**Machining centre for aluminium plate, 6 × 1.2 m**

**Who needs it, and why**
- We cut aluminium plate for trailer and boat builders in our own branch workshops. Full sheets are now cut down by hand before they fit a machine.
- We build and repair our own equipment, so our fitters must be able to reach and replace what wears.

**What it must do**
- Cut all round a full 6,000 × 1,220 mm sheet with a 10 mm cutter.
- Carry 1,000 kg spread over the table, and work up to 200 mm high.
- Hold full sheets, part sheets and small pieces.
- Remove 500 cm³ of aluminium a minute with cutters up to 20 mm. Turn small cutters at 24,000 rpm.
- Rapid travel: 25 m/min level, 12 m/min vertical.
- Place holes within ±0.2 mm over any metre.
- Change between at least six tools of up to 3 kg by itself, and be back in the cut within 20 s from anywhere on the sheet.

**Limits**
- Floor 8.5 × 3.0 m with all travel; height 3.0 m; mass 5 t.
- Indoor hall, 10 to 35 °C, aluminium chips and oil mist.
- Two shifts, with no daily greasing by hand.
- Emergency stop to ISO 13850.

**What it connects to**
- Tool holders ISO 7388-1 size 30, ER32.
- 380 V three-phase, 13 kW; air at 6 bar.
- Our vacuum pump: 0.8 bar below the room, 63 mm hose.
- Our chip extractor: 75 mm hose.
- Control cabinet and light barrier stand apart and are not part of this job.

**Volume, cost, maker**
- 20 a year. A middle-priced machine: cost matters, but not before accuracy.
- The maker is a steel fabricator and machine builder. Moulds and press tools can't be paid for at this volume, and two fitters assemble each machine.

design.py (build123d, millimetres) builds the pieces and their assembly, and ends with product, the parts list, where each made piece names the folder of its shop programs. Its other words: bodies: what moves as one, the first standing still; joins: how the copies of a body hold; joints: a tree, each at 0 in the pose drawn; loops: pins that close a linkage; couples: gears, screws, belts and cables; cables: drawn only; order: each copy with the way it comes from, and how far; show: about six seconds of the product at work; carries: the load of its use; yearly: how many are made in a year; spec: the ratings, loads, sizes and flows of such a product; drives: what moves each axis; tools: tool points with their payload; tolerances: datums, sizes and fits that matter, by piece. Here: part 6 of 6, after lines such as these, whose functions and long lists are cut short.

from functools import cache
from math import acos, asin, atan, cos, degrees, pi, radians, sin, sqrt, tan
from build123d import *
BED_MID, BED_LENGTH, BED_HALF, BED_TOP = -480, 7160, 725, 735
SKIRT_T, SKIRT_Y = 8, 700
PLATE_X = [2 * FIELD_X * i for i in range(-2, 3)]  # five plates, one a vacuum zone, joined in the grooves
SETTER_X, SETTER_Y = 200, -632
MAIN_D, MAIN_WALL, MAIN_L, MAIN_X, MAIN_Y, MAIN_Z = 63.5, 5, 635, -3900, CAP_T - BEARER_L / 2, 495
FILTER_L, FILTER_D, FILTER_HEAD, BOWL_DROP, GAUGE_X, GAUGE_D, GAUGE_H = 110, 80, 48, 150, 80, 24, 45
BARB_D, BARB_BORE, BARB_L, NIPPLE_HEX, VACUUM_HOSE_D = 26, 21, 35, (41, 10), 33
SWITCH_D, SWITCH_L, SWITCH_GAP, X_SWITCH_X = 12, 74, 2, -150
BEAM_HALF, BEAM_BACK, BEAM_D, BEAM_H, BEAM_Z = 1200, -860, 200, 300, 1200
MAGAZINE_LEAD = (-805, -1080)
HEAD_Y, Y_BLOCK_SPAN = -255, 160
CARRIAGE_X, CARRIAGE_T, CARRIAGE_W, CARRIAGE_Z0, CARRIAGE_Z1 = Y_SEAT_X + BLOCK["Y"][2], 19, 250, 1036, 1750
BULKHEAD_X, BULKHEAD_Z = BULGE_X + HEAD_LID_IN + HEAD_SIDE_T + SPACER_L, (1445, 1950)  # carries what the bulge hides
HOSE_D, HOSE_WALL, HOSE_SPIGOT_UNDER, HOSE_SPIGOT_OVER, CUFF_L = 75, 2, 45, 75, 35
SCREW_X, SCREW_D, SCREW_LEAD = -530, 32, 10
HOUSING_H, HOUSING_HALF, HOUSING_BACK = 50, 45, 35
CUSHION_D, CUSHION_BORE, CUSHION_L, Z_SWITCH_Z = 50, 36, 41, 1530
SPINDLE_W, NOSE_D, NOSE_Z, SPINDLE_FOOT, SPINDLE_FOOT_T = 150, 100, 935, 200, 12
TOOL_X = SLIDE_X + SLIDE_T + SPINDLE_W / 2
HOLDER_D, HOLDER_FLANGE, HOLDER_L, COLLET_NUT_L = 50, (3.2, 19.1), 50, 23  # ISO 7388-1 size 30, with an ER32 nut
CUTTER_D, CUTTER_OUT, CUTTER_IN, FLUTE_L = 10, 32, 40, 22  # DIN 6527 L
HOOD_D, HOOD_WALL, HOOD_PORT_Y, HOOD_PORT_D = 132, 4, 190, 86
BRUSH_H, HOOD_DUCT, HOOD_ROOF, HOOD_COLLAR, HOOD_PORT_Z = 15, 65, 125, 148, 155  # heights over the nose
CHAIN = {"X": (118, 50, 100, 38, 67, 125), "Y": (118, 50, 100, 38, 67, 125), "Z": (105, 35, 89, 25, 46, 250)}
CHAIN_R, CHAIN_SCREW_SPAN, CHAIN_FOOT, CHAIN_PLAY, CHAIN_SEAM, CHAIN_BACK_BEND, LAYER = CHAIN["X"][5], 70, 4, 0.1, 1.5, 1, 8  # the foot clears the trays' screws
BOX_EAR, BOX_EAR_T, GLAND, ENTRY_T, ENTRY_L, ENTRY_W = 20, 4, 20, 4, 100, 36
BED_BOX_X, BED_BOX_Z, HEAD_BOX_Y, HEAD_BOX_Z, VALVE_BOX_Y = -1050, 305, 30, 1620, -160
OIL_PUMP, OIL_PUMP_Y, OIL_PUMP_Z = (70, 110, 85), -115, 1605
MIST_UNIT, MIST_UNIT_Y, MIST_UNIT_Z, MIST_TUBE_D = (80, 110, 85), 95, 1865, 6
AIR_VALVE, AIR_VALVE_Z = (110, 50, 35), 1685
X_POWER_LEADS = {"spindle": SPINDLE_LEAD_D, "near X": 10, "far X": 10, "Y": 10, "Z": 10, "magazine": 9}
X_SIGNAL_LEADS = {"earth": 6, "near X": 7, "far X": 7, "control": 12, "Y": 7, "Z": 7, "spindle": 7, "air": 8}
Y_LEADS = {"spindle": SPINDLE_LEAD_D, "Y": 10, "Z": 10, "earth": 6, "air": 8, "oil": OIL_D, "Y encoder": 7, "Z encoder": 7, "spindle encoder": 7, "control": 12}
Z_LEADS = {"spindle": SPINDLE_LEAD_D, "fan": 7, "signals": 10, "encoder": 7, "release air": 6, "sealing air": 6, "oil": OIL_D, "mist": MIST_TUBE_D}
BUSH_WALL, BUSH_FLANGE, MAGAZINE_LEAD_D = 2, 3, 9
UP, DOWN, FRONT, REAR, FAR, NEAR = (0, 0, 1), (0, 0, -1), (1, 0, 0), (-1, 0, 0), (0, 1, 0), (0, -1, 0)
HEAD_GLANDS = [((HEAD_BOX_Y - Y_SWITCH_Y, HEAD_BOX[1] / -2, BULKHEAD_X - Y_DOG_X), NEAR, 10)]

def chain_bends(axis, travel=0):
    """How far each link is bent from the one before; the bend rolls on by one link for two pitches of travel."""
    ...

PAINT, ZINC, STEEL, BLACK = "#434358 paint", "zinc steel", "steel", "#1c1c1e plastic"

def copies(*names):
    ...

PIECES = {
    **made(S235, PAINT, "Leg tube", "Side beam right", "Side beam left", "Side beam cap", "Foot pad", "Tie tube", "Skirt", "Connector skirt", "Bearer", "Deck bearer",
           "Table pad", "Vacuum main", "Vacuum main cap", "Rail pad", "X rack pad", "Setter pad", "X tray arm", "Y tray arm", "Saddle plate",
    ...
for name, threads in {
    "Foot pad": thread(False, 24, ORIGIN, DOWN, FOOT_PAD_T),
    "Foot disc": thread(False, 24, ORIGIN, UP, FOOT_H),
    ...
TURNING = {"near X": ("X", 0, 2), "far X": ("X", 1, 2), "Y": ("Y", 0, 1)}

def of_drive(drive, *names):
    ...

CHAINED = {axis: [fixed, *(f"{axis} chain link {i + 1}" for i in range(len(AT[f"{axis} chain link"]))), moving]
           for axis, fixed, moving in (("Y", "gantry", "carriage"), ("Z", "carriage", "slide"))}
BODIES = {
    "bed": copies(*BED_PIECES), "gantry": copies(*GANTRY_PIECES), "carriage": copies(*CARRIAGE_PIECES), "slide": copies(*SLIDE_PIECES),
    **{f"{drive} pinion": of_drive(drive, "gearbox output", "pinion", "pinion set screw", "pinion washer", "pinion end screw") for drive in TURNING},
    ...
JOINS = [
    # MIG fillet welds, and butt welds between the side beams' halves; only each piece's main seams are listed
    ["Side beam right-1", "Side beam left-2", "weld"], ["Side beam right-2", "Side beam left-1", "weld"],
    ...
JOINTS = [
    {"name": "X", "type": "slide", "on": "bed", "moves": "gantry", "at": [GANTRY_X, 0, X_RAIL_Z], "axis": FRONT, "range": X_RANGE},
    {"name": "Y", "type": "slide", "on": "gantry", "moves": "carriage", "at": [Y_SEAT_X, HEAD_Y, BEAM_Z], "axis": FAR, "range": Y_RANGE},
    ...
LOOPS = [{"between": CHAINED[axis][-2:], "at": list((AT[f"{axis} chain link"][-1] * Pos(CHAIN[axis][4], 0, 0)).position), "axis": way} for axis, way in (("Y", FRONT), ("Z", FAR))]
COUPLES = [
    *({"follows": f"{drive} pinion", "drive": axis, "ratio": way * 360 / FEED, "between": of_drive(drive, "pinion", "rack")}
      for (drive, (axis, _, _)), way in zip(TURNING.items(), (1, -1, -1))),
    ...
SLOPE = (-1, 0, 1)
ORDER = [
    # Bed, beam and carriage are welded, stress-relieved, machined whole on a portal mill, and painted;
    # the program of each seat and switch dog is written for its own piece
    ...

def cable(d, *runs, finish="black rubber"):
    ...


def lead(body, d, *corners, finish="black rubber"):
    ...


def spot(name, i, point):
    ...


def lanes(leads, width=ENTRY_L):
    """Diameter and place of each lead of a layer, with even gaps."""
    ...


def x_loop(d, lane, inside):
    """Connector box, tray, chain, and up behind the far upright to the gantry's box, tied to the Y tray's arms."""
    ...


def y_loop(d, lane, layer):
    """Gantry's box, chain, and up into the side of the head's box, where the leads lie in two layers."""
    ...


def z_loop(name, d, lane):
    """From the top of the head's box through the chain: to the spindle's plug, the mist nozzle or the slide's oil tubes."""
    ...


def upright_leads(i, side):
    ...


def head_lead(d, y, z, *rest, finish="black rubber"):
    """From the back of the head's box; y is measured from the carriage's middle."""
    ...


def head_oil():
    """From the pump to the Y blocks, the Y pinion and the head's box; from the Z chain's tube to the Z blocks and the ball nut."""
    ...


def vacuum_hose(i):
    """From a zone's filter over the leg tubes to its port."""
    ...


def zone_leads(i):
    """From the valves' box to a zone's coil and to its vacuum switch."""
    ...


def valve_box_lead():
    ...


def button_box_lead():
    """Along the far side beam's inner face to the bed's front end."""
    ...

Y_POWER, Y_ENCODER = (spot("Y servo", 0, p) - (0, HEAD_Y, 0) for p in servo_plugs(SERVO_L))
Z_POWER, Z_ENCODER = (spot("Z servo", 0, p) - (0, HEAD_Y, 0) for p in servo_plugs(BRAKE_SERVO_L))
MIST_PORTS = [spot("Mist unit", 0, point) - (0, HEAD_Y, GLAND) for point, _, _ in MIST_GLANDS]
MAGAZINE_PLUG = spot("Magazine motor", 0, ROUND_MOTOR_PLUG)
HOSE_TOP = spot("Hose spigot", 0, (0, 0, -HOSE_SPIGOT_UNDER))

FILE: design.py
# The hose's sweep from the hood to the mast: body, place from the spindle's axis, direction. The Z chain lifts it as the slide rises
HOSE = [("slide", (0, HOOD_PORT_Y, NOSE_Z + HOOD_PORT_Z + CUFF_L), UP), ("slide", (0, 200, 1350), (0, 0.2, 1)), ("slide", (0, 335, 1690), UP),
        ("slide", (0, 210, 1980), (0, -0.3, 1)), ("slide", (15, 175, 2180), (0, -0.45, 1))]

# Supply rails, all from the cabinet through the connector box:
#   3 x 380 V, 20 A  inverter -> 14 mm cable in the X, Y and Z chains -> spindle motor, with earth
#   3 x 380 V, 3.5 A (8.5 A peak) each  four servo drives -> 10 mm leads to the X, Y and Z servos
#   3 x 230 V, 2.8 A (8.5 A peak)  transformer and magazine drive -> 9 mm hybrid lead to its motor and encoder
#   5 V, 0.2 A each  from the drives and the inverter -> 7 mm leads to the encoders of the servos and the spindle
#   24 V, 6 A  control supply -> 12 mm control cable -> Z brake (relay output, in the Z servo's lead), spindle fan and drawbar sensors,
#              air valve, oil pump and mist unit (outputs), four home switches (inputs); 4 mm lead -> tool setter (input);
#              10 mm cable -> the valves' box -> five zone valves (outputs) and five vacuum switches (inputs: a zone in use
#              that loses its vacuum stops feed and spindle)
#   24 V, two channels  safety relay -> the stop buttons on both uprights, on both ends of the bed and on the cabinet, and the
#              light barrier round the machine; it brakes the axes and then cuts all drives, and leaves the vacuum on
# Each rail has its breaker in the cabinet, and each drive limits its motor's current and heat. An earth lead runs from the
# connector box's stud to the gantry's box and the head's box, and a core from there to each motor; no bearing carries earth.
# Air, 6 bar: 8 mm tube in the X and Y chains -> air valve -> Z chain -> the spindle's release cylinder and seal; and -> mist unit -> nozzle.
# Oil: pump -> Y blocks and pinion; through the Y chain to the X blocks and pinions; through the Z chain to the Z blocks and ball nut.
CABLES = [
    *(x_loop(d, lane, inside) for leads, inside in ((X_POWER_LEADS, LAYER), (X_SIGNAL_LEADS, -LAYER)) for d, lane in lanes(leads)),
    *(y_loop(d, lane, LAYER * (-1) ** i) for i, (d, lane) in enumerate(lanes(Y_LEADS))),
    *(z_loop(name, d, lane) for name, (d, lane) in zip(Z_LEADS, lanes(Z_LEADS, CHAIN["Z"][2]))),
    cable(HOSE_D, [[body, [TOOL_X + x, HEAD_Y + y, z], way] for body, (x, y, z), way in HOSE], [["carriage", list(HOSE_TOP), SLOPE]], finish="#dcdcdc plastic"),
    *upright_leads(0, -1), *upright_leads(1, 1), *head_oil(),
    lead("gantry", MAGAZINE_LEAD_D, (BEAM_BACK + GLAND, 0, BEAM_Z - 40), (-770, 0, BEAM_Z - 40), (-770, -900, BEAM_Z - 40), (*MAGAZINE_LEAD, BEAM_Z - 40), (*MAGAZINE_LEAD, 985),
         (-640, MAGAZINE_PLUG.Y, 985), (-560, MAGAZINE_PLUG.Y, 1045), (-440, MAGAZINE_PLUG.Y, 1045), MAGAZINE_PLUG - (41, 0, 0), MAGAZINE_PLUG),
    head_lead(10, -40, 1732, (Y_POWER.X, -40, 1732), (Y_POWER.X, -136, 1732), (Y_POWER.X, -136, Y_POWER.Z), Y_POWER),
    head_lead(7, -20, 1745, (-765, -20, 1745), (-765, -110, 1745), (Y_ENCODER.X, -110, Y_ENCODER.Z), Y_ENCODER),
    head_lead(10, 0, 1725, (-750, 0, 1725), (-750, 0, Z_POWER.Z), Z_POWER),
    head_lead(7, 0, 1745, (-780, 0, 1745), (-780, 0, Z_ENCODER.Z), Z_ENCODER),
    head_lead(4, 85, Z_SWITCH_Z, (-660, 85, Z_SWITCH_Z), (-660, 0, Z_SWITCH_Z), (SCREW_X - HOUSING_BACK - SWITCH_GAP - SWITCH_L, 0, Z_SWITCH_Z)),
    lead("carriage", 4, spot("Head terminal box", 0, HEAD_GLANDS[0][0]) - (0, 0, GLAND), spot("Y home switch", 0, (0, 0, SWITCH_L))),
    *(head_lead(6, 95, z, (CARRIAGE_X - 20, 95, z), (CARRIAGE_X - 20, AIR_VALVE[0] / 2, z), finish=finish)
      for z, finish in ((AIR_VALVE_Z - 12, "black rubber"), (AIR_VALVE_Z, "blue plastic"), (AIR_VALVE_Z + 12, "blue plastic"))),
    head_lead(5, -40, OIL_PUMP_Z, (-798, -40, OIL_PUMP_Z), (-798, OIL_PUMP_Y, OIL_PUMP_Z), (BULKHEAD_X, OIL_PUMP_Y, OIL_PUMP_Z)),
    *(head_lead(MIST_TUBE_D, port.Y, 1740, (port.X, port.Y, 1740), port, finish=finish) for port, finish in zip(MIST_PORTS, ("black rubber", "blue plastic", BLACK))),
    *(line for i in range(len(PLATE_X)) for line in (vacuum_hose(i), *zone_leads(i))), valve_box_lead(), button_box_lead(),
    lead("bed", 4, (BED_BOX_X + 28, SKIRT_Y - GLAND, BED_BOX_Z), (BED_BOX_X + 28, 420, BED_BOX_Z), (BED_BOX_X + 28, 420, 520), (SETTER_X + 120, 420, 520), (SETTER_X + 120, -480, 520),
         (SETTER_X + 120, -480, BED_TOP + 7), (SETTER_X + 120, SETTER_Y, BED_TOP + 7), (SETTER_X + 18, SETTER_Y, BED_TOP + 20)),
]


def rolling(*moves):
    pose = dict.fromkeys(("X", "Y", "Z", "spindle", "magazine"), 0)
    for target, seconds in moves:
        marks = {(2 * CHAIN[axis][4] * i - pose[axis]) / (target[axis] - pose[axis]) for axis in CHAINED if axis in target for i in range(-10, 10)}
        cuts = sorted({0, 1} | {mark for mark in marks if 0 < mark < 1})
        for start, end in zip(cuts, cuts[1:]):
            move = {axis: pose[axis] + end * (value - pose[axis]) for axis, value in target.items()}
            for axis in filter(target.__contains__, CHAINED):
                links = CHAINED[axis][1:-1]
                move |= {link: now - drawn for link, now, drawn in zip(links, chain_bends(axis, move[axis]), chain_bends(axis)) if link not in (links[0], links[-6])}
            yield {"move": {joint: round(value, 3) for joint, value in move.items()}, "seconds": round((end - start) * seconds, 2), "steady": len(cuts) > 2}
        pose |= target


product = {
    "name": "Gantry CNC machining centre, 6 m table, with carousel tool magazine",
    "yearly": 20,
    "pieces": PIECES,
    "bodies": BODIES,
    "joins": JOINS,
    "joints": JOINTS,
    "loops": LOOPS,
    "couples": COUPLES,
    "drives": [
        *({"joint": axis, "by": of_drive(drive, "servo", "servo rotor"), "rated": 1600, "peak": 4200, "speed": 500} for drive, (axis, _, _) in TURNING.items()),
        {"joint": "Z", "by": ["Z servo-1", "Z servo rotor-1"], "rated": 3000, "peak": 7800, "speed": 250, "brake": True},
        {"joint": "spindle", "by": ["Spindle motor-1", "Spindle shaft-1"], "rated": 7.16, "peak": 8.6, "speed": 144000},
        {"joint": "magazine", "by": ["Magazine motor-1", "Magazine rotor-1"], "rated": 55, "peak": 110, "speed": 180},  # the gearbox's ratings
    ],
    "tools": [{"on": "End mill-1", "at": [TOOL_X, HEAD_Y, NOSE_Z - HOLDER_L - CUTTER_OUT], "payload_kg": 3}],
    "cables": CABLES,
    "order": ORDER,
    "show": list(rolling(
        ({"X": 700, "Y": 536, "Z": 184, "spindle": 1080, "magazine": 180}, 1.2),
        ({"Z": -65, "spindle": 1800}, 0.6),
        ({"X": 1700, "spindle": 2880}, 1),
        ({"Y": -268, "spindle": 3960}, 0.9),
        ({"Z": 184, "spindle": 4680}, 0.5),
        ({"X": -1500, "Y": 0, "spindle": 5400, "magazine": 360}, 1.8),
        ({"X": 0, "Z": 0}, 1))),
    "carries": [{"on": copies("Table plate", "Table end plate"), "newtons": 9810}],
    "tolerances": {"together": [["Saddle plate", "Upright"], ["Far saddle plate", "Upright"], ["Upright", "Beam pad"], ["Carriage plate", "Lower support"],
                                ["Carriage plate", "Upper support"], ["Saddle plate", "Magazine bracket"], ["Magazine hub", "Magazine disc"]]},
    "spec": {
        "grams": 4_100_000,
        "volts": 380,
        "watts": 13000,
        "flows": [  # both are suction; bar is the difference from the room
            {"of": "air", "bar": 0.8, "in": list(spot("Zone filter", 4, (FILTER_L + BARB_L - 5, 0, 0))), "out": [MAIN_X, MAIN_Y + MAIN_L - 5, MAIN_Z], "bore": 20},
            {"of": "air", "bar": 0.03, "in": [TOOL_X + 56, HEAD_Y, NOSE_Z + 2 * BRUSH_H], "out": [TOOL_X, HEAD_Y + HOOD_PORT_Y, NOSE_Z + HOOD_PORT_Z + CUFF_L - 5], "bore": 65},
        ],
    },
}
